**Tracked remote-control slope mower: product brief**

**Who needs it, and why**
A rental firm hires out machines for rough banks, ditches and embankments where nobody should walk behind a mower. Customers change weekly, hit stumps and kerbs, and bring machines back dirty.

**What it must do**
- Cut 550 mm wide.
- Cut at any height from 25 mm or lower to 130 mm or higher, set from the transmitter.
- Work up, down and across slopes of 30°, and stay put there with the power off.
- Climb that slope at 2.5 km/h or more.
- Mow across a bank for 1.5 hours without a stop. There is no mains on site, and work must resume within 10 minutes of running out.
- Traction power 1,200 W in total; on-board electrics 24 V, to suit the yard's chargers.

**Limits**
- Trailer bay: 1,050 mm long, 1,050 mm wide.
- Height at most 650 mm in any setting, to pass under branches.
- Mass at most 160 kg, ready to work.
- Mean ground pressure at most 12 kPa, so that wet turf is not rutted.

**Safety**
- Radio control from 100 m.
- Loss of signal, or a stop button on the machine (ISO 13850), stops and holds the machine, with the blades still within 3 seconds.

**Use and care**
- Rain, dust, hosing down and storage in full sun.
- Stones and stumps will be struck.
- Blades, tracks and other wearing parts are changed in the yard with hand tools.

**Volume**
- 300 a year.

**Design reasoning**

**What a 30° bank asks**

I size for the full 160 kg.
- Slope pull: 160 × 9.81 × sin 30° = 785 N. With 10% rolling drag (136 N) it is 921 N.
- Ten teeth at 48 mm pitch give a sprocket radius of 76.4 mm, so climbing asks 35 N·m of each sprocket and holding asks 30.
- A turn on the bank may ask 50.
- A kerb can put the whole 1,570 N on one corner.

**1. Deck between the tracks**

A deck ahead of the tracks would take 590 of the 1,050 mm and leave 460 for them. Less their end wheels, about 290 mm would touch the ground: 1,570 / (2 × 150 × 290) = 18 kPa, which is too much. Between the tracks, the outer rollers stand 514 mm apart and the pressure is 10 kPa. Two 150 mm tracks with 630 mm between them make 930 mm overall. The price is that the tracks flatten grass outside the cut, so passes must overlap.

**2. Petrol for the blades, electricity for the tracks**

Cutting at 12 N·m and 3,000 rpm takes 3.8 kW, or 5.7 kWh in 1.5 hours. Lead batteries at 37 Wh/kg would weigh 154 kg. Lithium would fit, but not recharge in 10 minutes without mains, and a spare pack at 160 Wh/kg is another 36 kg to carry. So a 224 cc engine of 4.4 kW turns the blades, and an alternator feeds two electric track drives, which steer by speed difference.

The engine rides on the deck with the blades on its crankshaft. An engine on the frame would need a belt that follows 130 mm of deck travel.

The alternator gives 45 A at 27.6 V. The climb takes 35 × 10.5 × 2 = 735 W at the sprockets; at about 60% efficiency that is 44 A, and 46 with brakes, solenoid and lamp. Two 12 V, 12 Ah batteries cover that small shortfall and the peaks. At full current the alternator takes roughly half the engine's power, so in heavy growth uphill the operator must slow down.

**3. Track drives that climb and hold**

- Each 600 W motor gives 1.9 N·m. Through a 30:1 worm at about 75% that is 43 N·m against 35; the peak of 95 covers a turn.
- 100 rpm × 0.48 m is 2.9 km/h. A 60:1 worm, nearer to self-locking, would give 1.4.
- A 30:1 worm can run back, so each motor has a spring-applied brake: 1.3 × 30 = 39 N·m against 30.
- The sprocket hangs 102 mm outside the gearbox. I allow 3 kN on it: 1.24 kN of peak pull and 0.9 kN of tension in each run. On the gearbox alone, the 25 mm shaft would see 3,000 × 102 / 1,534 = 200 MPa. A second bearing 35 mm from the sprocket brings this to 68 MPa.

**4. A frame with nothing across the cutter's mouth**

One 40 × 30 × 2 mm tube is bent into a hoop with cut-off front corners. A low cross-member in front would block the grass, so two cranked legs reach the track beams there. Behind the deck, a 40 mm square tube joins the beams, 15 mm clear of the deck plate. Gussets tie the drive plates to tube and beams.

The rollers and idlers are aluminium, each on two sealed bearings and one through bolt. The idler slides 34 mm in slots to tension the track.

**5. Lifting 45 kg of deck without a cross shaft**

A shaft joining the crank pivots left to right would run through the engine or, with the deck up, the alternator cover. So each side has its own actuator, tie bar and two bell cranks. Sixty millimetres of stroke give 130 mm of lift. At the worst leverage, 0.42, one 1,500 N actuator lifts 630 N, and the deck weighs 441 N.

Two 20 mm posts keep the deck from swinging on its hangers. Each runs in one short bush with 0.5 mm of play, so one side may lead by 15 mm without jamming. Between the end switches the cut can therefore be slightly uneven; running to an end levels it.

**6. Blades that meet stones**

Two blades swing on a flat carrier and fold back when struck. Each pulls about 4.5 kN at 3,000 rpm (0.22 kg × 0.209 m × 314²), or 5.5 kN at 10% overspeed. A 14 mm spigot carries this, so the bolt is not sheared. Both edges are ground, so a blade can be turned over.

There is no clutch. A spring-applied flywheel brake with engine drag gives 7 N·m: 0.055 × 314 / 7 = 2.5 s. The rope starter must therefore spin the blades too, and travel with still blades runs on the batteries. Whoever pulls the rope stands beside turning blades, so an electric starter worked from the transmitter must replace it before release; its torque and its draw on the batteries have to be worked out.

**7. Fuel and electrics on a tilt**

The tank holds 5.8 litres, with its outlet mid-floor, so 4.5 can be drawn across 30°. At 4.4 kW and 0.35 kg/kWh the engine burns about 2.1 litres an hour.

The electric box sits at the rear, with the sockets for motors, lift and deck under its floor. Motor cables are fixed. The deck's leads hang in slack loops, and the alternator's plug is angled so that its 12 mm lead lies nearly level. The antenna stands outside the steel box.

The stop button, the key or a lost signal leaves all three brakes to their springs and earths the magneto.

**How 300 a year are made**

- Tubes: sawn or bent, then welded in a jig.
- Plates, tank and box: laser-cut, folded and welded; S235, DC01 for thin sheet, S355 for beam cheeks and blade carrier. Flat blanks and straight bends need no tooling of their own.
- Shafts, hubs, wheels and pins: turned from bar, with bearing seats open to the tool from each end.
- Rubber flaps: 2,100 a year, enough for a steel-rule die.
- Steelwork is powder coated after welding; pins and axles are zinc plated, and the guide posts hard chromed.
- Bought: tracks, gearmotors, actuators, engine, alternator, bearings, and the electrics apart from one small relay board.

**Assembly**

1. Weld and coat the frame, deck, tank and box.
2. Bolt in wheels, gearmotors, shafts and sprockets.
3. Build engine, alternator and belt onto the deck.
4. Raise the deck under the frame and drop the posts through their bushes.
5. Pin cranks, hangers, tie bars and actuators.
6. Lever on the tracks and tension them.
7. Fit tank, box, plugs, batteries and lid; bolt on the blades last.

**Service**

- Blades: one bolt and lock nut each.
- Belt: from below, with the blade carrier and a screwed cover off and the alternator slid forward.
- Tracks: idler back, track off sideways.

**Check against the brief**

- 550 mm cut: met, 2 × 275 mm at the blade corners.
- Cutting height: met, 20 to 150 mm against 25 to 130.
- Climbing 30°: torque met by calculation, 43 N·m against 35; grip on wet turf to be tested.
- Holding on 30°: brakes met by calculation, 39 N·m against 30; grip to be tested.
- Standing across 30°: met against tipping. With track centres 780 mm apart, the centre of gravity would have to be 675 mm up to tip it. Sliding sideways is to be tested.
- Nose up on 30°: to be tested. I estimate that it tips at 41° with the deck raised and the tank full, so the controller needs 1 s ramps and half speed in reverse. The spring brakes have no ramp: tipping at a sudden stop, nose up or down, has to be worked out.
- Speed: met by calculation going forwards, 2.9 km/h against 2.5, as long as the growth is light; reverse is held to half of that. In heavy growth 3.8 + 2 kW exceed the engine's 4.4: missed, unless a stronger engine is fitted or the buyer, yet to be asked, takes a slower climb.
- 1.5 hours on a bank: to be tested; about 2.1 expected.
- Back at work in 10 minutes: to be tested; it needs a can of petrol and, with the electric starter, enough charge left after driving to the can on the batteries.
- 1,200 W and 24 V: met, at the motor shafts.
- Size: met, 910 × 930 mm against 1,050 each way, and 560 mm high with the deck raised, against 650.
- Mass: met, 137 kg plus about 4 kg of fuel, against 160.
- Ground pressure: met, 10 kPa even at 160 kg, against 12.
- Blades still in 3 s: to be tested; 2.5 calculated, plus the receiver's failsafe delay, still to be worked out.
- Nobody near the mower on the bank: missed at each start, since someone has to pull the rope beside turning blades.
- ISO 13850 stop, 100 m radio, rain, dust and sun: to be tested. The button still lacks its yellow background.
- Hosing: missed; the electric box's IP54 grilles stop splashes, not jets, and must become IPX5.
- Engine on 30°: not shown; its maker must confirm the oil supply at that tilt, or another be chosen.
- Yard service with hand tools: met for blades and belt; levering a track off and on is to be tested; changing pressed bearings and bushes has to be worked out.
- 300 a year: processes suit it; not costed.

Stones and stumps are to be tested, and the guide posts are the weak spot. Pushing against a stump at a grip of 0.8 puts 0.8 × 1,570 / 2 = 630 N on each guide post, and 630 × 194 / 760 = 160 MPa with the deck low. A push on one post alone doubles that to 320 MPa. Stainless 304 yields at about 210 MPa and would bend, so the posts are 42CrMo4, quenched and tempered to a yield of 750 MPa and hard chromed. A hit at speed adds more and may still bend them. Each post is held by one bolt at its foot, so it can be replaced. What a hit at speed asks of them, and whether their sockets and the deck can take it, has to be worked out.

The electric starter is not in the model yet: it still has the rope starter.

design.py (build123d, millimetres) builds the pieces and their assembly, and ends with product, the parts list, where each made piece names the folder of its shop programs. Its other words: bodies: what moves as one, the first standing still; joins: how the copies of a body hold; joints: a tree, each at 0 in the pose drawn; stops: copies that meet at the end of a range; loops: pins that close a linkage; couples: gears, screws, belts and cables; rolls: how it runs on the floor; cables: drawn only; order: each copy with the way it comes from, and how far; show: about six seconds of the product at work; along: threaded on before the wire is fixed; yearly: how many are made in a year; spec: the ratings, loads, sizes and flows of such a product; drives: what moves each axis. Part 1 of 4:

FILE: design.py
"""Tracked remote-control slope mower, 550 mm cut. x runs across, the front is at -y, the left track at +x."""
import math
from functools import cache

from build123d import *


SIDES = {"left": 1, "right": -1}
PLATE = 6  # cranks, hangers, forks, ribs, drive plates, carrier and blades
THICK_PLATE = 10  # sprockets and tension lugs
LEAD_IN = 0.5
EDGE_BREAK = 0.3  # brushed onto the cut edges of sheet that a hand meets
PITCH = {3: 0.5, 4: 0.7, 5: 0.8, 6: 1, 8: 1.25, 10: 1.5, 12: 1.75}  # ISO coarse threads
CLEAR = {3: 3.4, 4: 4.5, 5: 5.5, 6: 6.6, 8: 9, 10: 11}  # ISO 273 medium holes

# Rubber tracks and their wheels
TRACK_X, TRACK_W = 390, 150
TRACK_PITCH, TRACK_LINKS = 48, 41
CARCASS, TREAD = 13, 10
LUG_X, LUG_W, LUG_H = 15, 12, 15  # two rows of guide lugs
ROLLER_R, ROLLER_W, WAIST_R, WAIST_W = 50, 80, 27, 48  # the waist clears the lugs
ROLLER_YS, ROLLER_Z = (-228, 29, 286), TREAD + CARCASS + ROLLER_R
IDLER_Z, IDLER_R, IDLER_RIM, IDLER_HUB_R, IDLER_W = 188, 62, 14, 32, 36
SPROCKET_Y, SPROCKET_Z, SPROCKET_R, TEETH, TOOTH_H = 366, 187, 70, 10, 11
WHEEL_BEARING = (20, 47, 14, 28.6)  # 6204-2RS: bore, outside, width, inner ring
SHAFT_BEARING = (25, 47, 12, 32)  # 6005-2RS
WHEEL_BORE, WHEEL_GRIP, AXLE_COLLAR, AXLE_BORE = 41, 0.028, 25, 10.5  # P7: the aluminium seats grip their bearings up to 70 C
WHEEL_FLOAT = 0.2  # behind each bearing, so that the wheel does not brace the clamped pair
SPACER_D, SPACER_L = 27, 6.5
WHEEL_PLAY, WHEEL_BOLT = 0.5, 120  # at each spacer, to put a wheel in; some 500 N of the through bolt draw the walls onto the spacers
WHEEL_ROOM = SPACER_L + WHEEL_PLAY

# Frame
RAIL_W, RAIL_H, RAIL_WALL, TUBE_R = 30, 40, 2, 3
RAIL_X, RAIL_Z, RAIL_FRONT, RAIL_REAR = 273, 305, -435, 436
CORNER, CORNER_R = 90, 90  # each front corner is two bends of 45 degrees
RAIL_IN, RAIL_OUT = RAIL_X - RAIL_W / 2, RAIL_X + RAIL_W / 2
RAIL_LOW, RAIL_TOP = RAIL_Z - RAIL_H / 2, RAIL_Z + RAIL_H / 2
CROSS_RAIL_Y, CROSS_RAIL_H = 185, 20  # under the tank
CROSS_TUBE, CROSS_TUBE_Y, KNEE_Z = 40, 235, 140  # joins the beams behind the deck
LEG, LEG_Y, LEG_LEAN = 30, -288, 17  # the knee lies behind the track
LEG_L = (RAIL_LOW - KNEE_Z) / math.cos(math.radians(LEG_LEAN))
KNEE_X, KNEE_MITRE = RAIL_X + LEG_L * math.sin(math.radians(LEG_LEAN)), (90 - LEG_LEAN) / 2
BEAM_W, BEAM_T, CHEEK_T, BEAM_TOP, BEAM_LIP, BEAM_EDGE, BEAM_LOW = 102, 3, 4, 176, 22, 166, 52
BEAM_NOSE, WEB_FRONT, WEB_REAR, BEAM_TAIL = -308, -262, 268, 328
BEAM_OUTLINE = [(BEAM_NOSE, BEAM_EDGE), (BEAM_NOSE, 118), (-250, BEAM_LOW), (305, BEAM_LOW), (BEAM_TAIL, 78), (BEAM_TAIL, 150), (312, BEAM_EDGE)]
BEAM_IN = TRACK_X - BEAM_W / 2
FOOT_L = BEAM_IN - KNEE_X
FORK_IN, FORK_REAR, SLOT_FRONT, SLOT_REAR = IDLER_W / 2 + WHEEL_ROOM, -150, -362, -328
TENSION_Y, TENSION_OUT, TENSION_SCREW, BLOCK_L, BLOCK_H, BLOCK_T = -298, 15, 65, 30, 20, 20
TAB = 30
BOX_BOLTS = [(side * (RAIL_IN - TAB / 2), y) for side in SIDES.values() for y in (280, 423)]
TANK_BOLTS = [(side * 140, CROSS_RAIL_Y - RAIL_W / 2 - TAB / 2) for side in SIDES.values()]

# Track drive: NMRV 050 worm box and 80 mm brushless motor
RATIO, WORM_RISE, BOX_FACE, HUB_HALF, INPUT_FACE = 30, 50, 43.5, 46, 80
SPIGOT, FLANGE_PCD, MOTOR_W, MOTOR_L, MOTOR_BOLT, MOTOR_PILOT = 70, 85, 80, 130, 32, 70
GEARBOX_X, WORM_Z, MOTOR_Y = RAIL_OUT - BOX_FACE, SPROCKET_Z + WORM_RISE, SPROCKET_Y - INPUT_FACE
BRAKE_D, BRAKE_L, BRAKE_DISC, BRAKE_DISC_T, BRAKE_SHAFT = 60, 32, 46, 6, 10
MOTOR_LEADS = ((-60, 10), (-95, 6), (-120, 4), (-146, 4))  # phase cable, Hall and brake cable, both ends of the brake's lead: place along the motor, diameter
DRIVE_PLATE_LOW, DRIVE_PLATE_HEEL, GUSSET_Z = 120, 400, 123
SHAFT_D, SHAFT_COLLAR, SHAFT_THREAD = 25, 30, 24
KEY_W, KEY_H, KEY_SEAT, KEY_TOP = 8, 7, 4, SHAFT_D / 2 + 3.3  # DIN 6885 A on a shaft of 25
LONG_KEY, SHORT_KEY = 63, 25
HOUSING_X, HOUSING_L, HOUSING_D, HOUSING_FLANGE, FLANGE_T, HOUSING_BORE = RAIL_OUT + PLATE, 72, 60, 104, 10, 40
CIRCLIP = (38, 49.5, 1.75, 2)  # DIN 472 47: bore, groove, thickness, groove width
HUB_X, HUB_L, HUB_FLANGE, HUB_PILOT, HUB_PCD = HOUSING_X + HOUSING_L - 5, 35, 78, 40, 58
BEARING_X = HUB_X - SHAFT_BEARING[2]
HUB_SEAT = TRACK_X - THICK_PLATE / 2 - HUB_X
SHAFT_X = GEARBOX_X - HUB_HALF + 1  # slides in the worm wheel's hub; its outer end lies 1 inside the sprocket hub, so that the bolt clamps
SHAFT_L, COLLAR_FROM, COLLAR_TO = HUB_X + HUB_L - 1 - SHAFT_X, GEARBOX_X + HUB_HALF + 3 - SHAFT_X, BEARING_X - SHAFT_X
SHAFT_KEYS = ((GEARBOX_X - SHAFT_X, LONG_KEY), (HUB_X + HUB_L / 2 - SHAFT_X, SHORT_KEY))
END_CAP_D, END_CAP_T = 35, 8  # bridges a hub's bore under the end bolt

# Deck, drawn at a cutting height of 60
CUT_D, CUT_HEIGHT, CUT_RANGE = 550, 60, (20, 150)
DECK_TOP, DECK_T, DECK_R, DECK_FRONT_Y, ENGINE_Y, DECK_EAR = 140, 4, 295, -140, -95, 105
DECK_LOW = DECK_TOP - DECK_T
SKIRT_R, SKIRT_T, SKIRT_H, SEAM = 291, 3, 82, 0.6  # the skirt ends 6 below the blades; it mulches, and the clippings fall out under it
FLAPS, FLAP_T, FLAP_H, FLAP_GAP = 7, 3, 92, 4
FLAP_ARC, FLAP_CORNER = 180 / FLAPS - math.degrees(FLAP_GAP / SKIRT_R), 14
STRIP_T, STRIP_H, STRIP_ARC, FLAP_SCREW_Z = 2, 20, 178, 124
FLAP_ANGLES = [180 + (k + 0.5) * 180 / FLAPS for k in range(FLAPS)]
FLAP_SCREWS = [middle + way * 45 / FLAPS for middle in FLAP_ANGLES for way in (-1, 1)]
INTAKE = ((3 * 180 / FLAPS, 26), (5 * 180 / FLAPS, 52))  # behind the flaps the skirt is cut back: arc, and the band that is left, which keeps a folded flap off the blades
PEDESTAL_H, PEDESTAL_W, PEDESTAL_FRONT, PEDESTAL_REAR = 32, 230, -224, 156  # houses the belt
ENGINE_Z, ENGINE_PCD = DECK_TOP + PEDESTAL_H, 203  # three M8 on the 8 inch circle of vertical-shaft engines
ENGINE_BOLTS = [(ENGINE_PCD / 2 * math.cos(math.radians(a)), ENGINE_PCD / 2 * math.sin(math.radians(a))) for a in (30, 150, 270)]
ALTERNATOR_Y, ALTERNATOR_EAR, BELT_SLOT = 83, 68, 30  # slid forward, the alternator lets the belt over the pulleys' rims
ALTERNATOR_D, ALTERNATOR_H = 112, 102
BELT_Z, BELT_W, BELT_H, GROOVE_DEPTH, GROOVE_ANGLE = 152, 10, 8, 11, 36  # V-belt section XPZ, ISO 4183 groove
GROOVE_FLOOR = BELT_W - 2 * GROOVE_DEPTH * math.tan(math.radians(GROOVE_ANGLE / 2))
PULLEY_D, SMALL_PULLEY_D, PULLEY_Z, PULLEY_BOSS, CRANK_SHOULDER, CRANK_END = 94, 60, 138, 5, 165, 92
HATCH = [(0, ENGINE_Y, 60), (0, ALTERNATOR_Y, 46)]  # the deck is open under the whole belt, which goes on from below
HATCH_LAP, BELT_COVER_T = 16, 2
BLADE_PLAY = 0.6  # carrier and swinging blades
BLADE_Z, CARRIER_Z = CUT_HEIGHT, CUT_HEIGHT + PLATE + BLADE_PLAY / 2
BLADE_HUB_Z, BLADE_HUB_D, BLADE_PIVOT, BLADE_W, BLADE_BEVEL = CARRIER_Z + PLATE, 42, 160, 50, 25
BLADE_L = round(math.sqrt(CUT_D ** 2 - BLADE_W ** 2) / 2) - BLADE_PIVOT
BLADE_BUSH_D, BLADE_BUSH_L, BLADE_BUSH_FLANGE, BLADE_BUSH_HEAD, BLADE_BOLT_HOLE = 22, PLATE + BLADE_PLAY, 35, 3, 10.2  # the head stays above the skirt's edge
BLADE_SPIGOT, BLADE_SPIGOT_L, SUNK_HEAD = 14, PLATE - 0.5, 22.4  # the spigot takes the blade's pull of 5.5 kN; the head of an ISO 10642 M10, class 10.9, lies flush
BLADE_BUSH_Z = CARRIER_Z - BLADE_BUSH_L
COVER_T, COVER_W, COVER_H, COVER_FRONT, COVER_FOOT = 1.5, 168, 112, 38, 22
COVER_SCREWS = [(side * (COVER_W / 2 + 13), y) for side in SIDES.values() for y in (80, 138)]
COVER_BACK, COVER_HOLE = PEDESTAL_REAR + 1 + COVER_T, (-58, 34)

# Lift: a parallelogram of bell cranks on each side rail, and two guide posts
PIVOT_YS, UPPER_ARM, LOWER_ARM, ARM_DROOP, HANGER_L = (-225, 50), 64.5, 130, 30, 82  # the actuators' 60 between end switches give the whole cutting range
PIN_D, PIN_HOLE, PIN_PLAY, PIN_HEAD, PIN_HEAD_T, PIN_TAIL = 10, 10.2, 1, 16, 2.5, 2
CLIP_GROOVE, CLIP_T = 8, 1  # DIN 6799 8
BUSH_D, BUSH_FLANGE, BUSH_GRIP, EYE_R = 12, 1, 0.05, 13  # ISO 3547 flanged bushes 10 x 12 in H7 bores
TIE_W, TIE_H, TIE_WALL, TIE_END = 15, 25, 1.5, 14
ACTUATOR_X, ACTUATOR_Z, ACTUATOR_Y, TIE_LUG_Y, CLEVIS_W = RAIL_OUT + PLATE / 2, 411, 215, -105, 22
ACTUATOR_MOTOR_Y, ACTUATOR_MOTOR_TOP = -50, 78  # from the rear eye
TIE_Z = RAIL_Z + UPPER_ARM
LINK_FACE = ACTUATOR_X + TIE_W / 2  # outer face of tie bar, pivot boss and hanger
CRANK_X, HANGER_X = LINK_FACE + BUSH_FLANGE, LINK_FACE - PLATE
RIB_X, RIB_REACH = HANGER_X - BUSH_FLANGE - PLATE, 80
BOSS_D, BOSS_X = 20, RAIL_IN - 4
BOSS_L = LINK_FACE - BOSS_X
LINK_GRIP, TIE_GRIP, PIVOT_GRIP = (inner + BUSH_FLANGE + PLATE for inner in (PLATE, TIE_W, BOSS_L))
ARM_Y, ARM_Z = LOWER_ARM * math.cos(math.radians(ARM_DROOP)), -LOWER_ARM * math.sin(math.radians(ARM_DROOP))
HANG_Z = RAIL_Z + ARM_Z - math.sqrt(HANGER_L ** 2 - (ARM_Y - RIB_REACH) ** 2)
POST_D, POST_Y, POST_L, POST_STUD, POST_RELIEF = 20, -105, 293, 16, (9.4, 3.5)
SLEEVE_D, SLEEVE_BORE, SLEEVE_L = 36, 25, 56
GUIDE_PLAY, GUIDE_L, GUIDE_FLANGE, GUIDE_FLANGE_T = 0.5, 8, 30, 2  # one short, free bush a post: the deck tilts, and nothing binds, while one side leads by up to 15
POST_PAD_W, POST_PAD_L = 80, 120  # spreads the post's moment over the deck and into the rib
SOCKET_H, SOCKET_FLOOR, POST_HOLE, POST_WASHER_T = 30, 5, 15, 3  # each foot shifts 2.5 on the deck, and is tightened where its post runs free
SOCKET_Z = DECK_TOP + PLATE
POST_X, POST_Z = RAIL_IN - SLEEVE_D / 2, SOCKET_Z + SOCKET_FLOOR

# Fuel tank and lamp bar
TANK_W, TANK_FRONT, TANK_REAR, TANK_TOP, TANK_T, TANK_BEND = 504, 172, 244, 500, 1.5, 4
STRAP_T = 3
TANK_LOW, TANK_MID = RAIL_TOP + STRAP_T, (TANK_FRONT + TANK_REAR) / 2
FILLER_X, FILLER_D, FILLER_COLLAR, FILLER_H, FILLER_DROP = 0, 45, 55, 3, 10  # in the middle, for banks on either side; sunk, so that the cap lies flat
CAP_THREAD, CAP_PITCH = 36, 1.5
GAUGE_X, GAUGE_ZS = -234, (356, 483)
COCK_AT = (0, 222)  # in the middle of the floor: across a bank of 30 degrees it draws 4.5 of the 5.8 litres
TANK_BOSS_L, BOSS_THREAD, TANK_BOSS, LAMP_BOSS = 19, 13.5, (18, 10), (14, 6)  # diameter and thread; the thread ends clear of the seam
LAMP_Z, LAMP_L, LAMP_SCREW_X = 458, 360, 190
STAY_X, STAY_Z, STAY_THREAD = 235, 435, 9  # two bosses tie the top of the tank to the box

# Electric box
BOX_T, BOX_HALF, BOX_FRONT, BOX_REAR, BOX_TOP = 1.5, 304, 255, 446, 462
BOX_BEND, BOX_INSIDE = 2, BOX_FRONT + BOX_T
BOX_FLOOR, CHEEK_LOW, LID_BREAK, LID_SLOPE = RAIL_TOP + BOX_T, 290, 388, 35
LID_EAVE = BOX_TOP - (BOX_REAR - LID_BREAK) * math.tan(math.radians(LID_SLOPE))
CHEEK_REAR, CHEEK_EAVE = 460, 422
LEDGE_W, LEDGE_SLOPE_L, SEAL_T, SEAL_GAP = 12, 60, 5, 3.6  # the shut lid squeezes the soft sponge by 28%, with some 40 N at the lock
LEDGE_LOW, FRONT_LEDGE_HALF = BOX_TOP - 2 * BOX_T - SEAL_GAP, BOX_HALF - LEDGE_W
DRAIN_D, DRAINS = 6, [(side * (BOX_HALF - 5), y) for side in SIDES.values() for y in (BOX_FRONT + 10, BOX_REAR - 10)]
CLINCH_HOLE = 5.4  # for self-clinching nuts M4
HINGE_X, HINGE_Y, HINGE_Z, LID_OPEN = 120, BOX_REAR + 5.5, 391, 110
HINGE_HOLES = [(dx, 15) for dx in (-15, 15)]
PANEL_THREAD, PANEL_HOLE = 22, 22.4  # IEC 60947-5-1 mounting hole
STOP_AT, KEY_AT, METER_AT, LOCK_AT = (55, 335), (135, 335), (215, 335), (0, 288)
SOCKET_AT, ANTENNA_AT, FAN_AT, FAN_HOLES, VENT_X = (-8, 358), (272, 358), (190, 357), 20, -190
GRILLE, GRILLE_T, GRILLE_SEAT = 56, 10, 5
LOCK_CAM_Z, CAM_REACH, CAM_W = 443, 24, 18
BATTERY, BATTERY_XS, BATTERY_Y = (98, 151, 95), (-178, -80), 347  # 12 V 12 Ah block
BATTERY_POLE = (32, -60)
CLAMP_Y, CLAMP_W, CLAMP_T, CLAMP_FOOT = 360, 40, 3, 22
PAD_W, PAD_T, PAD_SQUEEZE, PAD_YS = 15, 6, 2, (CLAMP_Y - 50, CLAMP_Y + 50)
CLAMP_X, CLAMP_HALF = sum(BATTERY_XS) / 2, (BATTERY_XS[1] - BATTERY_XS[0] + BATTERY[0]) / 2 + 1 + CLAMP_T
CLAMP_SCREWS = [(CLAMP_X + side * (CLAMP_HALF + 13), CLAMP_Y) for side in SIDES.values()]
BATTERY_Z = BOX_FLOOR + BOX_T + PAD_T - PAD_SQUEEZE
POWER_SOCKET, SIGNAL_SOCKET = (29, 36, 78), (17, 22, 55)  # thread, nut across flats, length of the plug; each kind of lead has its key in another position
SOCKET_FLANGE, SOCKET_NOSE, SOCKET_BACK = 3, 13, 14
ELBOW_DROP, ELBOW_L, ELBOW_R, ELBOW_TURN = 45, 55, 18, 135  # the alternator's plug is angled, so that its lead lies in a level loop, clear of the cross tube
POWER_SOCKETS = {"alternator": (42, 281), "left motor": (157, 322), "right motor": (157, 372)}
SIGNAL_SOCKETS = {"ignition": (-8, 280), "right lift": (115, 280), "left lift": (145, 280), "lamp": (175, 280), "right sensors": (120, 414), "left sensors": (150, 414)}
CONTROLLER_AT, CONTROLLER_HOLES = (236, 351), [(x, y) for x in (-16, 16) for y in (-52, 52)]
BOARD_AT, BOARD_SIZE, BOARD_T, BOARD_CORNER, BOARD_INSET, STANDOFF_L = (153, 412), (110, 68), 1.6, 2, 4.5, 8  # high on the front wall, with its plugs at the top
BOARD_HOLES = [(i * (BOARD_SIZE[0] / 2 - BOARD_INSET), j * (BOARD_SIZE[1] / 2 - BOARD_INSET)) for i in (-1, 1) for j in (-1, 1)]
BOARD_PLUGS = {"ignition": (-40, -22), "right lift": (-21, -22), "lamp": (21, -22), "left lift": (-3, -22), "supply": (39, -22), "receiver": (34, 27)}
DIN_AT, DIN_L, DIN_HOLE, BREAKER_XS, TERMINAL_X = (63, 370), 132, 59, (18, 38, 58), 91
BREAKER_L = 85  # DIN 43880 module; the wires enter its end faces
CONTACTOR_AT, CONTACTOR_HOLE, RECEIVER_AT, RECEIVER_HOLE = (30, 405), 28, (277, 395), 18
CONTROLLER_SCREWS = [(CONTROLLER_AT[0] + x, CONTROLLER_AT[1] + y) for x, y in CONTROLLER_HOLES]
DIN_SCREWS = [(DIN_AT[0] + x, DIN_AT[1]) for x in (-DIN_HOLE, DIN_HOLE)]
FLOOR_SCREWS = CLAMP_SCREWS + CONTROLLER_SCREWS + DIN_SCREWS


# Geometry of closed bands and of the lift

def tangents(wheels):
    """Outward direction (radians) of each straight run of a band round wheels (u, v, r), listed anticlockwise."""
    pairs = zip(wheels, wheels[1:] + wheels[:1])
    return [math.atan2(b[1] - a[1], b[0] - a[0]) - math.acos((a[2] - b[2]) / math.dist(a[:2], b[:2])) for a, b in pairs]


def wraps(wheels):
    """Each wheel with the angle at which the band meets it, and the angle that it wraps."""
    ways = tangents(wheels)
    return [(wheel, ways[k - 1], (ways[k] - ways[k - 1]) % math.tau) for k, wheel in enumerate(wheels)]


def rim(wheel, angle, out=0):
    return wheel[0] + (wheel[2] + out) * math.cos(angle), wheel[1] + (wheel[2] + out) * math.sin(angle)


def band(wheels, out=0):
    """The closed line that lies out from the wheels' rims."""
    arcs = [[rim(wheel, start + turn * share, out) for share in (0, 0.5, 1)] for wheel, start, turn in wraps(wheels)]
    return Wire([edge for arc, after in zip(arcs, arcs[1:] + arcs[:1]) for edge in (Edge.make_three_point_arc(*arc), Edge.make_line(arc[2], after[0]))])


def on_band(wheels, out, run):
    """Point and outward direction (degrees) at a run along the band from where it meets the first wheel."""
    laps = wraps(wheels)
    for (wheel, start, turn), (after, *_) in zip(laps * 2, (laps[1:] + laps[:1]) * 2):
        if run <= turn * (wheel[2] + out):
            angle = start + run / (wheel[2] + out)
            return rim(wheel, angle, out), math.degrees(angle)
        run -= turn * (wheel[2] + out)
        a, b = rim(wheel, start + turn, out), rim(after, start + turn, out)
        if run <= math.dist(a, b):
            return tuple(p + (q - p) * run / math.dist(a, b) for p, q in zip(a, b)), math.degrees(start + turn)
        run -= math.dist(a, b)


def solve(rising, value, low, high):
    for _ in range(40):
        middle = (low + high) / 2
        low, high = (middle, high) if rising(middle) < value else (low, middle)
    return middle


def track_wheels(idler_y):
    return [(SPROCKET_Y, SPROCKET_Z, SPROCKET_R), (idler_y, IDLER_Z, IDLER_R), (ROLLER_YS[0], ROLLER_Z, ROLLER_R), (ROLLER_YS[-1], ROLLER_Z, ROLLER_R)]


def deck_rise(turn):
    """How far the deck rises when the cranks turn forward by so many degrees."""
    arm = math.radians(turn - ARM_DROOP)
    return RAIL_Z + LOWER_ARM * math.sin(arm) - math.sqrt(HANGER_L ** 2 - (LOWER_ARM * math.cos(arm) - RIB_REACH) ** 2) - HANG_Z


def rod_travel(turn):
    reach = ACTUATOR_Y - TIE_LUG_Y
    return math.hypot(reach + UPPER_ARM * math.sin(math.radians(turn)), UPPER_ARM * (1 - math.cos(math.radians(turn)))) - reach


IDLER_Y = -solve(lambda ahead: band(track_wheels(-ahead), CARCASS / 2).length, TRACK_PITCH * TRACK_LINKS, -SLOT_REAR, -SLOT_FRONT)  # where the track is taut
TRACK_WHEELS = track_wheels(IDLER_Y)
TOOTH_WAY = (0, math.cos(tangents(TRACK_WHEELS)[-1]), math.sin(tangents(TRACK_WHEELS)[-1]))  # one tooth stands in the track's first window
CRANK_RANGE = [solve(deck_rise, height - CUT_HEIGHT, -30, 50) for height in CUT_RANGE]
BELT_WHEELS = [(0, 0, PULLEY_D / 2), (0, ALTERNATOR_Y - ENGINE_Y, SMALL_PULLEY_D / 2)]
HATCH_SCREWS = [on_band(HATCH, HATCH_LAP / 2, wraps(HATCH)[0][2] / 2 * (HATCH[0][2] + HATCH_LAP / 2) + k / 6 * band(HATCH, HATCH_LAP / 2).length)[0] for k in range(6)]  # evenly round, from the front


# Features that many pieces share

def block(xs, ys, zs, mode=Mode.ADD):
    with Locations((xs[0], ys[0], zs[0])):
        Box(xs[1] - xs[0], ys[1] - ys[0], zs[1] - zs[0], align=Align.MIN, mode=mode)


def rod(d, start, end, mode=Mode.ADD):
    way = Vector(end) - Vector(start)
    with Locations(Plane(start, z_dir=way)):
        Cylinder(d / 2, way.length, align=(Align.CENTER, Align.CENTER, Align.MIN), mode=mode)


def disc(d, low, high, mode=Mode.ADD):
    rod(d, (0, 0, low), (0, 0, high), mode)


def countersink(d, z, way, size=LEAD_IN):
    """Lead-in at the mouth z of a bore on the axis that runs on toward way (1 or -1)."""
    add(Solid.make_cone(d / 2 + size, d / 2, size, Plane((0, 0, z), z_dir=(0, 0, way))), mode=Mode.SUBTRACT)


def blind_thread(d, depth, z, way):
    """Tapped hole on the axis, with the tap drill three pitches deeper and its point."""
    core, drilled = d - PITCH[d], depth + 3 * PITCH[d]
    rod(d, (0, 0, z), (0, 0, z + way * depth), Mode.SUBTRACT)
    rod(core, (0, 0, z), (0, 0, z + way * drilled), Mode.SUBTRACT)
    add(Solid.make_cone(core / 2, 0, core / 2 / math.tan(math.radians(59)), Plane((0, 0, z + way * drilled), z_dir=(0, 0, way))), mode=Mode.SUBTRACT)
    countersink(d, z, way)


def keyway(low, high):
    block((0, KEY_TOP), (-KEY_W / 2, KEY_W / 2), (low, high), Mode.SUBTRACT)


def rims(part, *places):
    """The circular edges about Z with these (diameter, z)."""
    circles = part.edges().filter_by(GeomType.CIRCLE)
    return [e for e in circles for d, z in places if abs(2 * e.radius - d) < 1e-3 and (e.arc_center - Vector(0, 0, z)).length < 1e-3]


def break_edges(sheet, t, size):
    """Chamfers the cut outline of a sheet of thickness t on both faces; with a size of 0 it stays as the laser leaves it."""
    if size:
        normals = {}
        for face in sheet.faces():
            for edge in face.outer_wire().edges():
                normals.setdefault(edge, []).append(face.normal_at(edge @ 0.5))
        chamfer([edge for edge, pair in normals.items() if len(pair) == 2 and abs(pair[0].dot(pair[1])) < 0.5 and abs(edge.length - t) > 0.01], size)


def tube_section(w, h, wall):
    with BuildSketch() as section:
        RectangleRounded(w, h, TUBE_R)
        RectangleRounded(w - 2 * wall, h - 2 * wall, TUBE_R - wall, mode=Mode.SUBTRACT)
    return section.sketch


def folded_section(points, t, r):
    """Section of a sheet whose one face runs through the points, with the metal to the left and an inside radius r at each bend."""
    corners = [Vector(p) for p in points]
    ways = [(b - a).normalized() for a, b in zip(corners, corners[1:])]
    lefts = [Vector(-w.Y, w.X) for w in ways]
    mitres = [lefts[0], *((a + b) / (1 + a.dot(b)) for a, b in zip(lefts, lefts[1:])), lefts[-1]]
    others = [c + m * t for c, m in zip(corners, mitres)]
    with BuildSketch() as section:
        Polygon(*[(p.X, p.Y) for p in corners + others[::-1]], align=None)
        for k in range(1, len(corners) - 1):
            inside, outside = (others[k], corners[k]) if ways[k - 1].cross(ways[k]).Z > 0 else (corners[k], others[k])
            fillet(section.vertices().sort_by_distance(inside)[0], r)
            fillet(section.vertices().sort_by_distance(outside)[0], r + t)
    return section.sketch


def webbed(circles):
    """A plate's outline: straight edges tangent to round ends (x, y, r), listed anticlockwise."""
    return Face(band(circles))


# Frame, welded

@cache
def make_frame_hoop():
    with BuildPart() as hoop:
        with BuildLine() as path:
            FilletPolyline((RAIL_X, RAIL_REAR), (RAIL_X, RAIL_FRONT + CORNER), (RAIL_X - CORNER, RAIL_FRONT),
                           (CORNER - RAIL_X, RAIL_FRONT), (-RAIL_X, RAIL_FRONT + CORNER), (-RAIL_X, RAIL_REAR), radius=CORNER_R)
        sweep(Plane.XZ.offset(-RAIL_REAR) * Pos(RAIL_X, 0) * tube_section(RAIL_W, RAIL_H, RAIL_WALL), path.line)
        for y in PIVOT_YS:
            rod(BOSS_D, (-RAIL_OUT, y, 0), (RAIL_OUT, y, 0), Mode.SUBTRACT)
    return hoop.part


@cache
def make_cross_rail():
    with BuildPart() as rail:
        extrude(Plane.YZ * tube_section(RAIL_W, CROSS_RAIL_H, RAIL_WALL), RAIL_IN, both=True)
    return rail.part


@cache
def make_cross_tube():
    with BuildPart() as tube:
        extrude(Plane.YZ * tube_section(CROSS_TUBE, CROSS_TUBE, RAIL_WALL), BEAM_IN, both=True)
    return tube.part


def mitred_tube(length, start, end):
    """Square leg tube along Z; each cut rises toward +X by its angle."""
    with BuildPart() as tube:
        extrude(Plane.XY.offset(-LEG) * tube_section(LEG, LEG, RAIL_WALL), length + 2 * LEG)
        for z, angle, keep in ((0, start, Keep.TOP), (length, end, Keep.BOTTOM)):
            split(bisect_by=Plane((0, 0, z), z_dir=(-math.sin(math.radians(angle)), 0, math.cos(math.radians(angle)))), keep=keep)
    return tube.part


@cache
def make_front_leg():
    return mitred_tube(LEG_L, LEG_LEAN, -KNEE_MITRE)


@cache
def make_leg_foot():
    return mitred_tube(FOOT_L, KNEE_MITRE, 0)


@cache
def make_track_beam():
    # A shallow channel, welded between two flat cheeks
    half, low = BEAM_W / 2 - CHEEK_T, BEAM_TOP - BEAM_LIP
    with BuildPart() as beam:
        channel = folded_section([(half, low), (half, BEAM_TOP), (-half, BEAM_TOP), (-half, low)], BEAM_T, BEAM_T)
        extrude(Plane.XZ.offset(-WEB_FRONT) * channel, WEB_REAR - WEB_FRONT, dir=(0, 1, 0))
    return beam.part


@cache
def make_beam_cheek():
    with BuildPart() as cheek:
        with BuildSketch() as outline:
            Polygon(*BEAM_OUTLINE, align=None)
            fillet(outline.vertices(), 2 * BEAM_T)
            with Locations(*[(y, ROLLER_Z) for y in ROLLER_YS]):
                Circle(CLEAR[10] / 2, mode=Mode.SUBTRACT)
        extrude(amount=CHEEK_T)
    return cheek.part


@cache
def make_fork_plate():
    half = IDLER_Z - BEAM_EDGE
    with BuildPart() as fork:
        with BuildSketch():
            Polygon((SLOT_FRONT, BEAM_EDGE), (WEB_FRONT - 1, BEAM_EDGE), (WEB_FRONT - 1, BEAM_TOP), (FORK_REAR, BEAM_TOP), (FORK_REAR, BEAM_TOP + 10),
                    (WEB_FRONT, IDLER_Z + half), (SLOT_FRONT, IDLER_Z + half), align=None)
            with Locations((SLOT_FRONT, IDLER_Z)):
                Circle(half)
            with Locations(((SLOT_FRONT + SLOT_REAR) / 2, IDLER_Z)):
                SlotCenterToCenter(SLOT_REAR - SLOT_FRONT, CLEAR[10], mode=Mode.SUBTRACT)
        extrude(amount=PLATE)
    return fork.part


@cache
def make_tension_lug():
    with BuildPart() as lug:
        with BuildSketch() as outline:
            with Locations((-TENSION_OUT, 0)):
                Rectangle(TENSION_OUT + 10, BLOCK_H, align=(Align.MIN, Align.CENTER))
            fillet(outline.vertices().group_by(Axis.X)[-1], 5)
        extrude(amount=THICK_PLATE)
        Hole(8 / 2)
    return lug.part


@cache
def make_drive_plate(edge=EDGE_BREAK):
    """Carries the worm box, stands on the cross tube, and rises to the eye of the lift actuator."""
    front, low, saddle = 198, DRIVE_PLATE_LOW, CROSS_TUBE / 2 + 0.2
    with BuildPart() as plate:
        with BuildSketch() as outline:
            Polygon((front, low), (CROSS_TUBE_Y - saddle, low), (CROSS_TUBE_Y - saddle, KNEE_Z + CROSS_TUBE / 2), (CROSS_TUBE_Y + saddle, KNEE_Z + CROSS_TUBE / 2),
                    (CROSS_TUBE_Y + saddle, low), (DRIVE_PLATE_HEEL, low), (428, 148), (428, RAIL_TOP - 6), (BOX_FRONT - 5, RAIL_TOP - 6), (front, RAIL_TOP - 6), align=None)
            add(webbed([(ACTUATOR_Y, ACTUATOR_Z, EYE_R - 1), (front + 6, RAIL_Z, 6), (BOX_FRONT - 8, RAIL_Z, 6)]))
            with Locations((SPROCKET_Y, SPROCKET_Z)):
                Circle(SPIGOT / 2 + 0.2, mode=Mode.SUBTRACT)
                with PolarLocations(FLANGE_PCD / 2, 4, 45):
                    Circle(CLEAR[8] / 2, mode=Mode.SUBTRACT)
            with Locations((ACTUATOR_Y, ACTUATOR_Z)):
                Circle(PIN_HOLE / 2, mode=Mode.SUBTRACT)
        extrude(amount=PLATE)
        break_edges(plate, PLATE, edge)
    return plate.part


@cache
def make_drive_gusset():
    """Ties the drive plate's lower edge to the cross tube and the beam, against the track's pull on the overhung sprocket."""
    front = CROSS_TUBE_Y + CROSS_TUBE / 2
    with BuildPart() as gusset:
        with BuildSketch():
            Polygon((HOUSING_X, front), (BEAM_IN, front), (BEAM_IN, BEAM_TAIL - 3), (HOUSING_X + 14, DRIVE_PLATE_HEEL - 6), (HOUSING_X, DRIVE_PLATE_HEEL - 6), align=None)
        extrude(amount=PLATE)
    return gusset.part


@cache
def make_pivot_boss():
    with BuildPart() as boss:
        disc(BOSS_D - 0.2, 0, BOSS_L)
        disc(PIN_D, 0, BOSS_L, Mode.SUBTRACT)
        chamfer(boss.edges().filter_by(GeomType.CIRCLE), LEAD_IN)
    return boss.part


@cache
def make_guide_sleeve():
    with BuildPart() as sleeve:
        disc(SLEEVE_D, 0, SLEEVE_L)
        disc(SLEEVE_BORE, 0, SLEEVE_L, Mode.SUBTRACT)
        chamfer(sleeve.edges().filter_by(GeomType.CIRCLE), LEAD_IN)
    return sleeve.part


@cache
def make_guide_bush():
    """Flange above z = 0; greased."""
    bore, outside = POST_D + GUIDE_PLAY, SLEEVE_BORE + BUSH_GRIP
    with BuildPart() as bush:
        disc(GUIDE_FLANGE, 0, GUIDE_FLANGE_T)
        disc(outside, -GUIDE_L, 0)
        chamfer(rims(bush, (outside, -GUIDE_L)), LEAD_IN)
        disc(bore, -GUIDE_L, GUIDE_FLANGE_T, Mode.SUBTRACT)
        countersink(bore, GUIDE_FLANGE_T, -1, 1)
        countersink(bore, -GUIDE_L, 1)
    return bush.part


@cache
def make_mounting_tab():
    with BuildPart() as tab:
        with BuildSketch() as outline:
            Rectangle(TAB, TAB - 4)
            fillet(outline.vertices().group_by(Axis.X)[0], 6)
        extrude(amount=PLATE)
        Hole(6 / 2)
    return tab.part


# Running gear

def bearing_seats(width):
    _, outside, depth, _ = WHEEL_BEARING
    disc(WHEEL_BORE, -width / 2, width / 2, Mode.SUBTRACT)
    for way in (1, -1):
        disc(outside - WHEEL_GRIP, way * width / 2, way * (width / 2 - depth - WHEEL_FLOAT), Mode.SUBTRACT)
        countersink(outside - WHEEL_GRIP, way * width / 2, -way, 1)


@cache
def make_road_roller():
    with BuildPart() as roller:
        disc(2 * WAIST_R, -WAIST_W / 2, WAIST_W / 2)
        for way in (1, -1):
            disc(2 * ROLLER_R, way * WAIST_W / 2, way * ROLLER_W / 2)
        chamfer(rims(roller, (2 * ROLLER_R, ROLLER_W / 2), (2 * ROLLER_R, -ROLLER_W / 2)), 2)
        bearing_seats(ROLLER_W)
    return roller.part


@cache
def make_idler():
    with BuildPart() as idler:
        disc(2 * IDLER_HUB_R, -IDLER_W / 2, IDLER_W / 2)
        disc(2 * IDLER_R, -IDLER_RIM / 2, IDLER_RIM / 2)
        chamfer(rims(idler, *[(2 * r, way * w / 2) for r, w in ((IDLER_R, IDLER_RIM), (IDLER_HUB_R, IDLER_W)) for way in (1, -1)]), 2)
        bearing_seats(IDLER_W)
    return idler.part


def axle(wheel_width):
    """Ends short of the spacers, so that the through bolt clamps the inner rings against the collar."""
    end, collar, journal = wheel_width / 2 + SPACER_L - 0.5, wheel_width / 2 - WHEEL_BEARING[2], WHEEL_BEARING[0]
    with BuildPart() as part:
        disc(journal, -end, end)
        disc(AXLE_COLLAR, -collar, collar)
        chamfer(rims(part, (journal, end), (journal, -end)), 1)
        disc(AXLE_BORE, -end, end, Mode.SUBTRACT)
        for way in (1, -1):
            countersink(AXLE_BORE, way * end, -way, 1)
    return part.part


@cache
def make_roller_axle():
    return axle(ROLLER_W)


@cache
def make_idler_axle():
    return axle(IDLER_W)


@cache
def make_wheel_spacer():
    """Its chamfered face leads the wheel in between the walls."""
    with BuildPart() as spacer:
        disc(SPACER_D, 0, SPACER_L)
        chamfer(rims(spacer, (SPACER_D, SPACER_L)), 1)
        disc(WHEEL_BEARING[0] + 0.1, 0, SPACER_L, Mode.SUBTRACT)
    return spacer.part


@cache
def make_tension_block():
    with BuildPart() as part:
        with BuildSketch():
            Rectangle(BLOCK_L, BLOCK_H)
        extrude(amount=BLOCK_T)
        Hole(CLEAR[10] / 2)
    return part.part


@cache
def make_sprocket():
    with BuildPart() as sprocket:
        with BuildSketch() as outline:
            Circle(SPROCKET_R)
            with PolarLocations(0, TEETH):
                Polygon((SPROCKET_R - 2, -11), (SPROCKET_R + TOOTH_H, -5), (SPROCKET_R + TOOTH_H, 5), (SPROCKET_R - 2, 11), align=None)
            fillet([v for v in outline.vertices() if math.hypot(v.X, v.Y) > SPROCKET_R + 1], 3)
            for k in range(4):
                SlotArc(Edge.make_circle(49, start_angle=90 * k - 20, end_angle=90 * k + 20), 18, mode=Mode.SUBTRACT)
            Circle(HUB_PILOT / 2 + 0.2, mode=Mode.SUBTRACT)
            with PolarLocations(HUB_PCD / 2, 4, 45):
                Circle(CLEAR[8] / 2, mode=Mode.SUBTRACT)
        extrude(amount=THICK_PLATE)
    return sprocket.part


def keyed_bore(low, high):
    disc(SHAFT_D + 0.02, low, high, Mode.SUBTRACT)
    countersink(SHAFT_D + 0.02, low, 1)
    countersink(SHAFT_D + 0.02, high, -1)
    keyway(low, high)


@cache
def make_sprocket_hub():
    with BuildPart() as hub:
        disc(SHAFT_BEARING[3] + 3, 0, 7)  # passes through the circlip
        disc(HUB_PILOT, 7, HUB_L)
        disc(HUB_FLANGE, HUB_SEAT - FLANGE_T, HUB_SEAT)
        chamfer(rims(hub, (HUB_PILOT, HUB_L), (HUB_FLANGE, HUB_SEAT), (HUB_FLANGE, HUB_SEAT - FLANGE_T)), LEAD_IN)
        chamfer(rims(hub, (SHAFT_BEARING[3] + 3, 0)), 1.5)  # bears on the inner ring only
        keyed_bore(0, HUB_L)
        with PolarLocations(HUB_PCD / 2, 4, 45):
            Hole(8 / 2)
    return hub.part


@cache
def make_drive_shaft():
    seat = SHAFT_D + 0.01  # k6, for the bearing's turning ring and the hub
    with BuildPart() as shaft:
        disc(SHAFT_D, 0, COLLAR_FROM)
        disc(SHAFT_COLLAR, COLLAR_FROM, COLLAR_TO)
        disc(seat, COLLAR_TO, SHAFT_L)
        chamfer(rims(shaft, (SHAFT_D, 0), (seat, SHAFT_L)), 1)
        blind_thread(10, SHAFT_THREAD, SHAFT_L, -1)
        with BuildSketch(Plane.YZ.offset(SHAFT_D / 2 - KEY_SEAT)):
            for z, length in SHAFT_KEYS:
                with Locations((0, z)):
                    SlotOverall(length, KEY_W, rotation=90)
        extrude(amount=KEY_H, mode=Mode.SUBTRACT)
    return shaft.part


@cache
def make_end_cap():
    with BuildPart() as cap:
        disc(END_CAP_D, 0, END_CAP_T)
        chamfer(rims(cap, (END_CAP_D, END_CAP_T)), 1)
        disc(CLEAR[10], 0, END_CAP_T, Mode.SUBTRACT)
    return cap.part


@cache
def make_bearing_housing():
    outside, seat, clip = SHAFT_BEARING[1], BEARING_X - HOUSING_X, HUB_X - HOUSING_X
    with BuildPart() as housing:
        disc(SPIGOT, -3, 0)
        disc(HOUSING_FLANGE, 0, FLANGE_T)
        disc(HOUSING_D, FLANGE_T, HOUSING_L)
        fillet(rims(housing, (HOUSING_D, FLANGE_T)), 2)
        chamfer(rims(housing, (SPIGOT, -3), (HOUSING_D, HOUSING_L), (HOUSING_FLANGE, 0), (HOUSING_FLANGE, FLANGE_T)), LEAD_IN)
        disc(HOUSING_BORE, -3, HOUSING_L, Mode.SUBTRACT)
        disc(outside, seat, HOUSING_L, Mode.SUBTRACT)
        disc(CIRCLIP[1], clip, clip + CIRCLIP[3], Mode.SUBTRACT)
        countersink(outside, HOUSING_L, -1, 1)
        with PolarLocations(FLANGE_PCD / 2, 4, 45):
            Hole(CLEAR[8] / 2)
    return housing.part


# Lift

@cache
def make_bell_crank():
    with BuildPart() as crank:
        with BuildSketch():
            add(webbed([(0, 0, 20), (ARM_Y, ARM_Z, EYE_R)]))
            add(webbed([(0, 0, 20), (0, UPPER_ARM, EYE_R)]))
            Polygon((0, 0), (ARM_Y / 2, ARM_Z / 2 + 10), (6, UPPER_ARM - 16), align=None)
            with Locations((0, 0), (ARM_Y, ARM_Z), (0, UPPER_ARM)):
                Circle(BUSH_D / 2, mode=Mode.SUBTRACT)
        extrude(amount=PLATE)
    return crank.part


@cache
def make_hanger():
    with BuildPart() as hanger:
        with BuildSketch():
            with Locations((HANGER_L / 2, 0)):
                SlotCenterToCenter(HANGER_L, 2 * EYE_R - 2)
            Circle(BUSH_D / 2, mode=Mode.SUBTRACT)
            with Locations((HANGER_L, 0)):
                Circle(PIN_HOLE / 2, mode=Mode.SUBTRACT)
        extrude(amount=PLATE)
    return hanger.part


@cache
def make_tie_bar():
    with BuildPart() as bar:
        extrude(Plane.XZ.offset(TIE_END - PIVOT_YS[0]) * tube_section(TIE_W, TIE_H, TIE_WALL), PIVOT_YS[1] - PIVOT_YS[0] + 2 * TIE_END, dir=(0, 1, 0))
        for y in PIVOT_YS:
            rod(PIN_HOLE, (-TIE_W, y, 0), (TIE_W, y, 0), Mode.SUBTRACT)
    return bar.part


@cache
def make_tie_lug():
    foot = TIE_Z + TIE_H / 2 - ACTUATOR_Z
    with BuildPart() as lug:
        with BuildSketch():
            add(webbed([(0, 0, EYE_R - 1), (-18, foot, 4), (18, foot, 4)]))
            with Locations((0, foot)):
                Rectangle(80, 10, align=(Align.CENTER, Align.MAX), mode=Mode.SUBTRACT)
            Circle(PIN_HOLE / 2, mode=Mode.SUBTRACT)
        extrude(amount=PLATE)
    return lug.part


def pin(grip):
    """Headed pin along +Z from under its head, grooved for an E-clip."""
    groove, d = grip + PIN_PLAY, PIN_D - 0.06
    end = groove + CLIP_T + 0.1 + PIN_TAIL
    with BuildPart() as part:
        disc(PIN_HEAD, -PIN_HEAD_T, 0)
        disc(d, 0, groove)
        disc(CLIP_GROOVE, groove, end - PIN_TAIL)
        disc(d, end - PIN_TAIL, end)
        chamfer(rims(part, (d, end)), LEAD_IN)
    return part.part


@cache
def make_link_pin():
    return pin(LINK_GRIP)


@cache
def make_tie_pin():
    return pin(TIE_GRIP)


@cache
def make_pivot_pin():
    return pin(PIVOT_GRIP)


@cache
def make_guide_post():
    """Quenched and tempered to a yield of 750 MPa, then hard chromed."""
    with BuildPart() as post:
        disc(POST_D, 0, POST_L)
        disc(POST_RELIEF[0], POST_L, POST_L + POST_RELIEF[1])
        disc(12, POST_L + POST_RELIEF[1], POST_L + POST_STUD)
        chamfer(rims(post, (POST_D, 0), (POST_D, POST_L), (12, POST_L + POST_STUD)), 1)
        blind_thread(10, SHAFT_THREAD, 0, 1)
    return post.part


# Deck

@cache
def make_deck_plate(edge=EDGE_BREAK):
    with BuildPart() as deck:
        with BuildSketch() as outline:
            with Locations((0, DECK_FRONT_Y), (0, ENGINE_Y)):
                Circle(DECK_R)
            with Locations((0, DECK_FRONT_Y)):
                Rectangle(2 * DECK_R, DECK_EAR - DECK_FRONT_Y, align=(Align.CENTER, Align.MIN))
            fillet([v for v in outline.vertices() if abs(v.Y - DECK_EAR) < 1e-3], 4)
            add(webbed(HATCH), mode=Mode.SUBTRACT)
            with Locations(*HATCH_SCREWS):
                Circle(5 / 2, mode=Mode.SUBTRACT)
            with Locations((0, ENGINE_Y)):
                with Locations(*ENGINE_BOLTS):  # for the socket wrench
                    Circle(11, mode=Mode.SUBTRACT)
            with Locations(*[(side * ALTERNATOR_EAR, ALTERNATOR_Y) for side in SIDES.values()]):
                SlotCenterToCenter(BELT_SLOT, 22, rotation=90, mode=Mode.SUBTRACT)
            with Locations(*[(side * POST_X, POST_Y) for side in SIDES.values()]):
                Circle(POST_HOLE / 2, mode=Mode.SUBTRACT)
        extrude(amount=DECK_T)
        break_edges(deck, DECK_T, edge)
    return deck.part


@cache
def make_belt_cover():
    """Shuts the deck's opening from below; its hole passes the blade hub's flange, and the pulley overlaps it."""
    with BuildPart() as cover:
        with BuildSketch():
            add(webbed([(x, y, r + HATCH_LAP) for x, y, r in HATCH]))
            with Locations((0, ENGINE_Y)):
                Circle(HUB_FLANGE / 2 + 2, mode=Mode.SUBTRACT)
            with Locations(*HATCH_SCREWS):
                Circle(CLEAR[5] / 2, mode=Mode.SUBTRACT)
        extrude(amount=BELT_COVER_T)
    return cover.part


@cache
def make_post_pad():
    with BuildPart() as pad:
        with BuildSketch() as outline:
            with Locations((RIB_X - POST_X, 0)):
                Rectangle(POST_PAD_W, POST_PAD_L, align=(Align.MAX, Align.CENTER))
            fillet(outline.vertices().group_by(Axis.X)[0], 30)
            Circle(POST_HOLE / 2, mode=Mode.SUBTRACT)
        extrude(amount=PLATE)
    return pad.part


def radial(angle, r):
    return r * math.cos(math.radians(angle)), r * math.sin(math.radians(angle))


@cache
def make_deck_skirt():
    straight = ENGINE_Y - DECK_FRONT_Y
    with BuildPart() as skirt:
        with BuildSketch():
            with Locations((0, straight / 2)):
                SlotCenterToCenter(straight, 2 * SKIRT_R, rotation=90)
                SlotCenterToCenter(straight, 2 * (SKIRT_R - SKIRT_T), rotation=90, mode=Mode.SUBTRACT)
                Rectangle(DECK_R, SEAM, align=(Align.MAX, Align.CENTER), mode=Mode.SUBTRACT)
        extrude(amount=-SKIRT_H)
        for arc, left in INTAKE:
            add(rolled_strip(SKIRT_R - 2 * SKIRT_T, 3 * SKIRT_T, -SKIRT_H, -left, arc, ()), mode=Mode.SUBTRACT)
        break_edges(skirt, SKIRT_T, EDGE_BREAK)
        for angle in FLAP_SCREWS:
            rod(CLEAR[5], (*radial(angle, SKIRT_R - 5), FLAP_SCREW_Z - DECK_LOW), (*radial(angle, SKIRT_R + 1), FLAP_SCREW_Z - DECK_LOW), Mode.SUBTRACT)
    return skirt.part


def rolled_strip(r, t, low, high, arc, holes, edge=0):
    """A strip rolled about Z, even about -Y, with screw holes at z = 0."""
    with BuildPart() as strip:
        with BuildSketch(Plane.XZ.rotated((0, 0, 270 - arc / 2))):
            with Locations((r, low)):
                Rectangle(t, high - low, align=Align.MIN)
        revolve(axis=Axis.Z, revolution_arc=arc)
        break_edges(strip, t, edge)
        for angle in holes:
            rod(CLEAR[5], radial(angle, r - 1), radial(angle, r + t + 1), Mode.SUBTRACT)
    return strip.part


@cache
def make_flap():
    half, low = SKIRT_R * math.sin(math.radians(FLAP_ARC / 2)), STRIP_H / 2 - FLAP_H
    with BuildPart() as flap:
        add(rolled_strip(SKIRT_R, FLAP_T, low, STRIP_H / 2, FLAP_ARC, (270 - 45 / FLAPS, 270 + 45 / FLAPS)))
        fillet([e for e in flap.edges().filter_by(GeomType.LINE).group_by(Axis.Z)[0] if abs(e.center().X) > half - 2], FLAP_CORNER)
    return flap.part


@cache
def make_flap_strip():
    return rolled_strip(SKIRT_R + FLAP_T, STRIP_T, -STRIP_H / 2, STRIP_H / 2, STRIP_ARC, FLAP_SCREWS, EDGE_BREAK)


@cache
def make_deck_rib():
    eyes, rise = [y + RIB_REACH for y in PIVOT_YS], HANG_Z - DECK_TOP
    with BuildPart() as rib:
        with BuildSketch():
            with Locations((eyes[0] - EYE_R, 0)):
                Rectangle(eyes[1] - eyes[0] + 2 * EYE_R, rise, align=Align.MIN)
            with Locations(*[(y, rise) for y in eyes]):
                Circle(EYE_R)
                Circle(PIN_HOLE / 2, mode=Mode.SUBTRACT)
        extrude(amount=PLATE)
    return rib.part


@cache
def make_post_socket():
    with BuildPart() as socket:
        disc(SLEEVE_D - 1, 0, SOCKET_H)
        disc(POST_D + 0.05, SOCKET_FLOOR, SOCKET_H, Mode.SUBTRACT)
        disc(CLEAR[10], 0, SOCKET_FLOOR, Mode.SUBTRACT)
        countersink(POST_D + 0.05, SOCKET_H, -1, 1)
        chamfer(rims(socket, (SLEEVE_D - 1, SOCKET_H)), 1)
    return socket.part


@cache
def make_engine_pedestal():
    half, zone = PEDESTAL_W / 2, 2 * DECK_T
    with BuildPart() as pedestal:
        channel = folded_section([(half, 0), (half, PEDESTAL_H), (-half, PEDESTAL_H), (-half, 0)], DECK_T, DECK_T)
        extrude(Plane.XZ.offset(-PEDESTAL_REAR) * channel, PEDESTAL_REAR - PEDESTAL_FRONT - zone - DECK_T, dir=(0, -1, 0))
        apron = folded_section([(PEDESTAL_FRONT + 20, PEDESTAL_H), (PEDESTAL_FRONT, PEDESTAL_H), (PEDESTAL_FRONT, 0)], DECK_T, DECK_T)
        extrude(Plane.YZ * apron, half - zone - DECK_T, both=True)
        with BuildSketch(Plane.XY.offset(PEDESTAL_H)):
            with Locations((0, ENGINE_Y)):
                Circle(28)
                with Locations(*ENGINE_BOLTS):
                    Circle(CLEAR[8] / 2)
            with Locations((0, ALTERNATOR_Y)):
                SlotCenterToCenter(BELT_SLOT, SMALL_PULLEY_D + 4, rotation=90)
                with Locations((ALTERNATOR_EAR, 0), (-ALTERNATOR_EAR, 0)):
                    SlotCenterToCenter(BELT_SLOT, CLEAR[8], rotation=90)
            with Locations(*COVER_SCREWS):
                Circle(4 / 2)
        extrude(amount=-DECK_T, mode=Mode.SUBTRACT)
    return pedestal.part

@cache
def make_alternator_cover():
    """Open toward the engine; its back reaches down to the deck and shuts the belt tunnel."""
    half, r, back = COVER_W / 2, 2, COVER_BACK
    with BuildPart() as cover:
        hat = folded_section([(half + COVER_FOOT, COVER_T), (half, COVER_T), (half, COVER_H), (-half, COVER_H), (-half, COVER_T), (-half - COVER_FOOT, COVER_T)], COVER_T, r)
        extrude(Plane.XZ.offset(-COVER_FRONT) * hat, back - 6 - COVER_FRONT, dir=(0, 1, 0))
        wall = folded_section([(back, 2 - PEDESTAL_H), (back, COVER_H), (back - 20, COVER_H)], COVER_T, r)
        extrude(Plane.YZ * wall, half - 6, both=True)
        block((-half - COVER_FOOT, half + COVER_FOOT), (back - COVER_T, back), (2 - PEDESTAL_H, 0))
        with BuildSketch(Plane.YZ):
            with Locations((ALTERNATOR_Y, 62)):
                with GridLocations(12, 0, 7, 1):
                    SlotOverall(56, 5, rotation=90)
        extrude(amount=half, both=True, mode=Mode.SUBTRACT)
        with Locations(*COVER_SCREWS):
            Cylinder(CLEAR[4] / 2, 4 * COVER_T, mode=Mode.SUBTRACT)
        rod(20, (COVER_HOLE[0], back - COVER_T, COVER_HOLE[1]), (COVER_HOLE[0], back, COVER_HOLE[1]), Mode.SUBTRACT)
    return cover.part


# Blade drive

def vee_groove(d, z):
    narrow = GROOVE_FLOOR / 2
    with BuildSketch(Plane.XZ) as section:
        Polygon((d / 2 - GROOVE_DEPTH, z - narrow), (d / 2, z - BELT_W / 2), (d / 2, z + BELT_W / 2), (d / 2 - GROOVE_DEPTH, z + narrow), align=None)
    return section.sketch


@cache
def make_engine_pulley():
    top = CRANK_SHOULDER - PULLEY_Z
    with BuildPart() as pulley:
        disc(PULLEY_D, 0, top - PULLEY_BOSS)
        disc(BLADE_HUB_D, top - PULLEY_BOSS, top)
        chamfer(rims(pulley, (PULLEY_D, 0), (PULLEY_D, top - PULLEY_BOSS)), LEAD_IN)
        revolve(vee_groove(PULLEY_D, BELT_Z - PULLEY_Z), Axis.Z, mode=Mode.SUBTRACT)
        keyed_bore(0, top)
    return pulley.part


@cache
def make_blade_hub():
    top, low = PULLEY_Z - BLADE_HUB_Z, -PLATE - 0.5
    with BuildPart() as hub:
        disc(HUB_PILOT, low, 0)
        disc(HUB_FLANGE, 0, FLANGE_T)
        disc(BLADE_HUB_D, FLANGE_T, top)
        fillet(rims(hub, (BLADE_HUB_D, FLANGE_T)), 2)
        chamfer(rims(hub, (HUB_PILOT, low), (HUB_FLANGE, 0), (HUB_FLANGE, FLANGE_T), (BLADE_HUB_D, top)), LEAD_IN)
        keyed_bore(low, top)
        with PolarLocations(HUB_PCD / 2, 4, 45):
            Hole(8 / 2)
    return hub.part


@cache
def make_blade_carrier(edge=EDGE_BREAK):
    with BuildPart() as carrier:
        with BuildSketch():
            add(webbed([(0, -BLADE_PIVOT, BLADE_W / 2), (0, 0, 46), (0, BLADE_PIVOT, BLADE_W / 2), (0, 0, 46)]))
            Circle(HUB_PILOT / 2 + 0.1, mode=Mode.SUBTRACT)
            with PolarLocations(HUB_PCD / 2, 4, 45):
                Circle(CLEAR[8] / 2, mode=Mode.SUBTRACT)
            with Locations((0, BLADE_PIVOT), (0, -BLADE_PIVOT)):
                Circle(BLADE_SPIGOT / 2, mode=Mode.SUBTRACT)
        extrude(amount=PLATE)
        break_edges(carrier, PLATE, edge)
    return carrier.part


def blade_outline():
    with BuildSketch() as outline:
        with Locations((-BLADE_W / 2, 0)):
            Rectangle(BLADE_W / 2 + BLADE_L, BLADE_W, align=(Align.MIN, Align.CENTER))
        fillet(outline.vertices().group_by(Axis.X)[0], BLADE_W / 2 - 5)
        Circle(BLADE_BUSH_D / 2 + 0.15, mode=Mode.SUBTRACT)
    return outline.sketch


@cache
def make_blade():
    """Lies along +X from its pivot; the edge at -Y leads, since the engine turns clockwise seen from above. Turned over, it has the same edge again."""
    half, bevel = BLADE_W / 2, PLATE / math.tan(math.radians(BLADE_BEVEL))
    with BuildPart() as blade:
        extrude(blade_outline(), PLATE)
        with BuildSketch(Plane.YZ):
            Polygon((-half, 0), (bevel - half, PLATE), (-half, PLATE), align=None)
            Polygon((half, PLATE), (half - bevel, 0), (half, 0), align=None)
        extrude(amount=BLADE_L, both=True, mode=Mode.SUBTRACT)
    return blade.part


@cache
def make_blade_bush():
    top, spigot = BLADE_BUSH_L + BLADE_SPIGOT_L, BLADE_SPIGOT - 0.06
    with BuildPart() as bush:
        disc(BLADE_BUSH_FLANGE, -BLADE_BUSH_HEAD, 0)
        disc(BLADE_BUSH_D, 0, BLADE_BUSH_L)
        disc(spigot, BLADE_BUSH_L, top)
        chamfer(rims(bush, (BLADE_BUSH_D, BLADE_BUSH_L), (spigot, top), (BLADE_BUSH_FLANGE, -BLADE_BUSH_HEAD)), LEAD_IN)
        disc(BLADE_BOLT_HOLE, -BLADE_BUSH_HEAD, top, Mode.SUBTRACT)
        countersink(BLADE_BOLT_HOLE, -BLADE_BUSH_HEAD, 1, (SUNK_HEAD - BLADE_BOLT_HOLE) / 2)
    return bush.part


# Fuel tank, welded from two channels

@cache
def make_tank_front(edge=EDGE_BREAK):
    with BuildPart() as front:
        channel = folded_section([(TANK_REAR, TANK_TOP), (TANK_FRONT, TANK_TOP), (TANK_FRONT, TANK_LOW), (TANK_REAR, TANK_LOW)], TANK_T, TANK_BEND)
        extrude(Plane.YZ * channel, TANK_W / 2, both=True)
        break_edges(front, TANK_T, edge)
        rod(FILLER_D + 0.4, (FILLER_X, TANK_MID, TANK_TOP - TANK_T), (FILLER_X, TANK_MID, TANK_TOP), Mode.SUBTRACT)
        rod(CLEAR[10], (*COCK_AT, TANK_LOW), (*COCK_AT, TANK_LOW + TANK_T), Mode.SUBTRACT)
        for z in GAUGE_ZS:
            rod(CLEAR[10], (GAUGE_X, TANK_FRONT, z), (GAUGE_X, TANK_FRONT + TANK_T, z), Mode.SUBTRACT)
    return front.part


@cache
def make_tank_back():
    half, front, rear = TANK_W / 2 - TANK_T, TANK_FRONT + TANK_T, TANK_REAR - TANK_T
    with BuildPart() as back:
        channel = folded_section([(half, front), (half, rear), (-half, rear), (-half, front)], TANK_T, TANK_BEND)
        extrude(Plane.XY.offset(TANK_LOW + TANK_T) * channel, TANK_TOP - TANK_LOW - 2 * TANK_T, dir=(0, 0, 1))
        fillet(back.edges().filter_by(Axis.X).group_by(Axis.Y)[0], TANK_BEND)
    return back.part


@cache
def make_tank_strap():
    with BuildPart() as strap:
        with BuildSketch():
            with Locations((0, -13)):
                RectangleRounded(TAB, TANK_REAR - TANK_BOLTS[0][1] + 5, 5, align=(Align.CENTER, Align.MIN))
            SlotCenterToCenter(4, CLEAR[6], rotation=90, mode=Mode.SUBTRACT)  # the tank slides until its stays meet the box
        extrude(amount=STRAP_T)
    return strap.part


@cache
def make_filler_neck():
    with BuildPart() as neck:
        disc(FILLER_D, -FILLER_DROP, 0)
        disc(FILLER_COLLAR, 0, FILLER_H)
        disc(CAP_THREAD, -FILLER_DROP, FILLER_H, Mode.SUBTRACT)
        countersink(CAP_THREAD, FILLER_H, -1)
    return neck.part


def weld_boss(d, thread, length=TANK_BOSS_L, tapped=BOSS_THREAD):
    with BuildPart() as boss:
        disc(d, 0, length)
        disc(thread - PITCH[thread], 0, length, Mode.SUBTRACT)
        disc(thread, length - tapped, length, Mode.SUBTRACT)
        countersink(thread, length, -1)
    return boss.part


@cache
def make_tank_boss():
    return weld_boss(*TANK_BOSS)


@cache
def make_lamp_boss():
    return weld_boss(*LAMP_BOSS)


@cache
def make_tank_stay():
    return weld_boss(*LAMP_BOSS, BOX_FRONT - TANK_REAR + TANK_T, STAY_THREAD)


# Electric box

def vent(x):
    """Five slots and four screw holes, behind a grille."""
    with Locations((x, FAN_AT[1])):
        with GridLocations(7, 0, 5, 1):
            SlotOverall(36, 4, rotation=90)
        with GridLocations(2 * FAN_HOLES, 2 * FAN_HOLES, 2, 2):
            Circle(CLEAR[4] / 2)
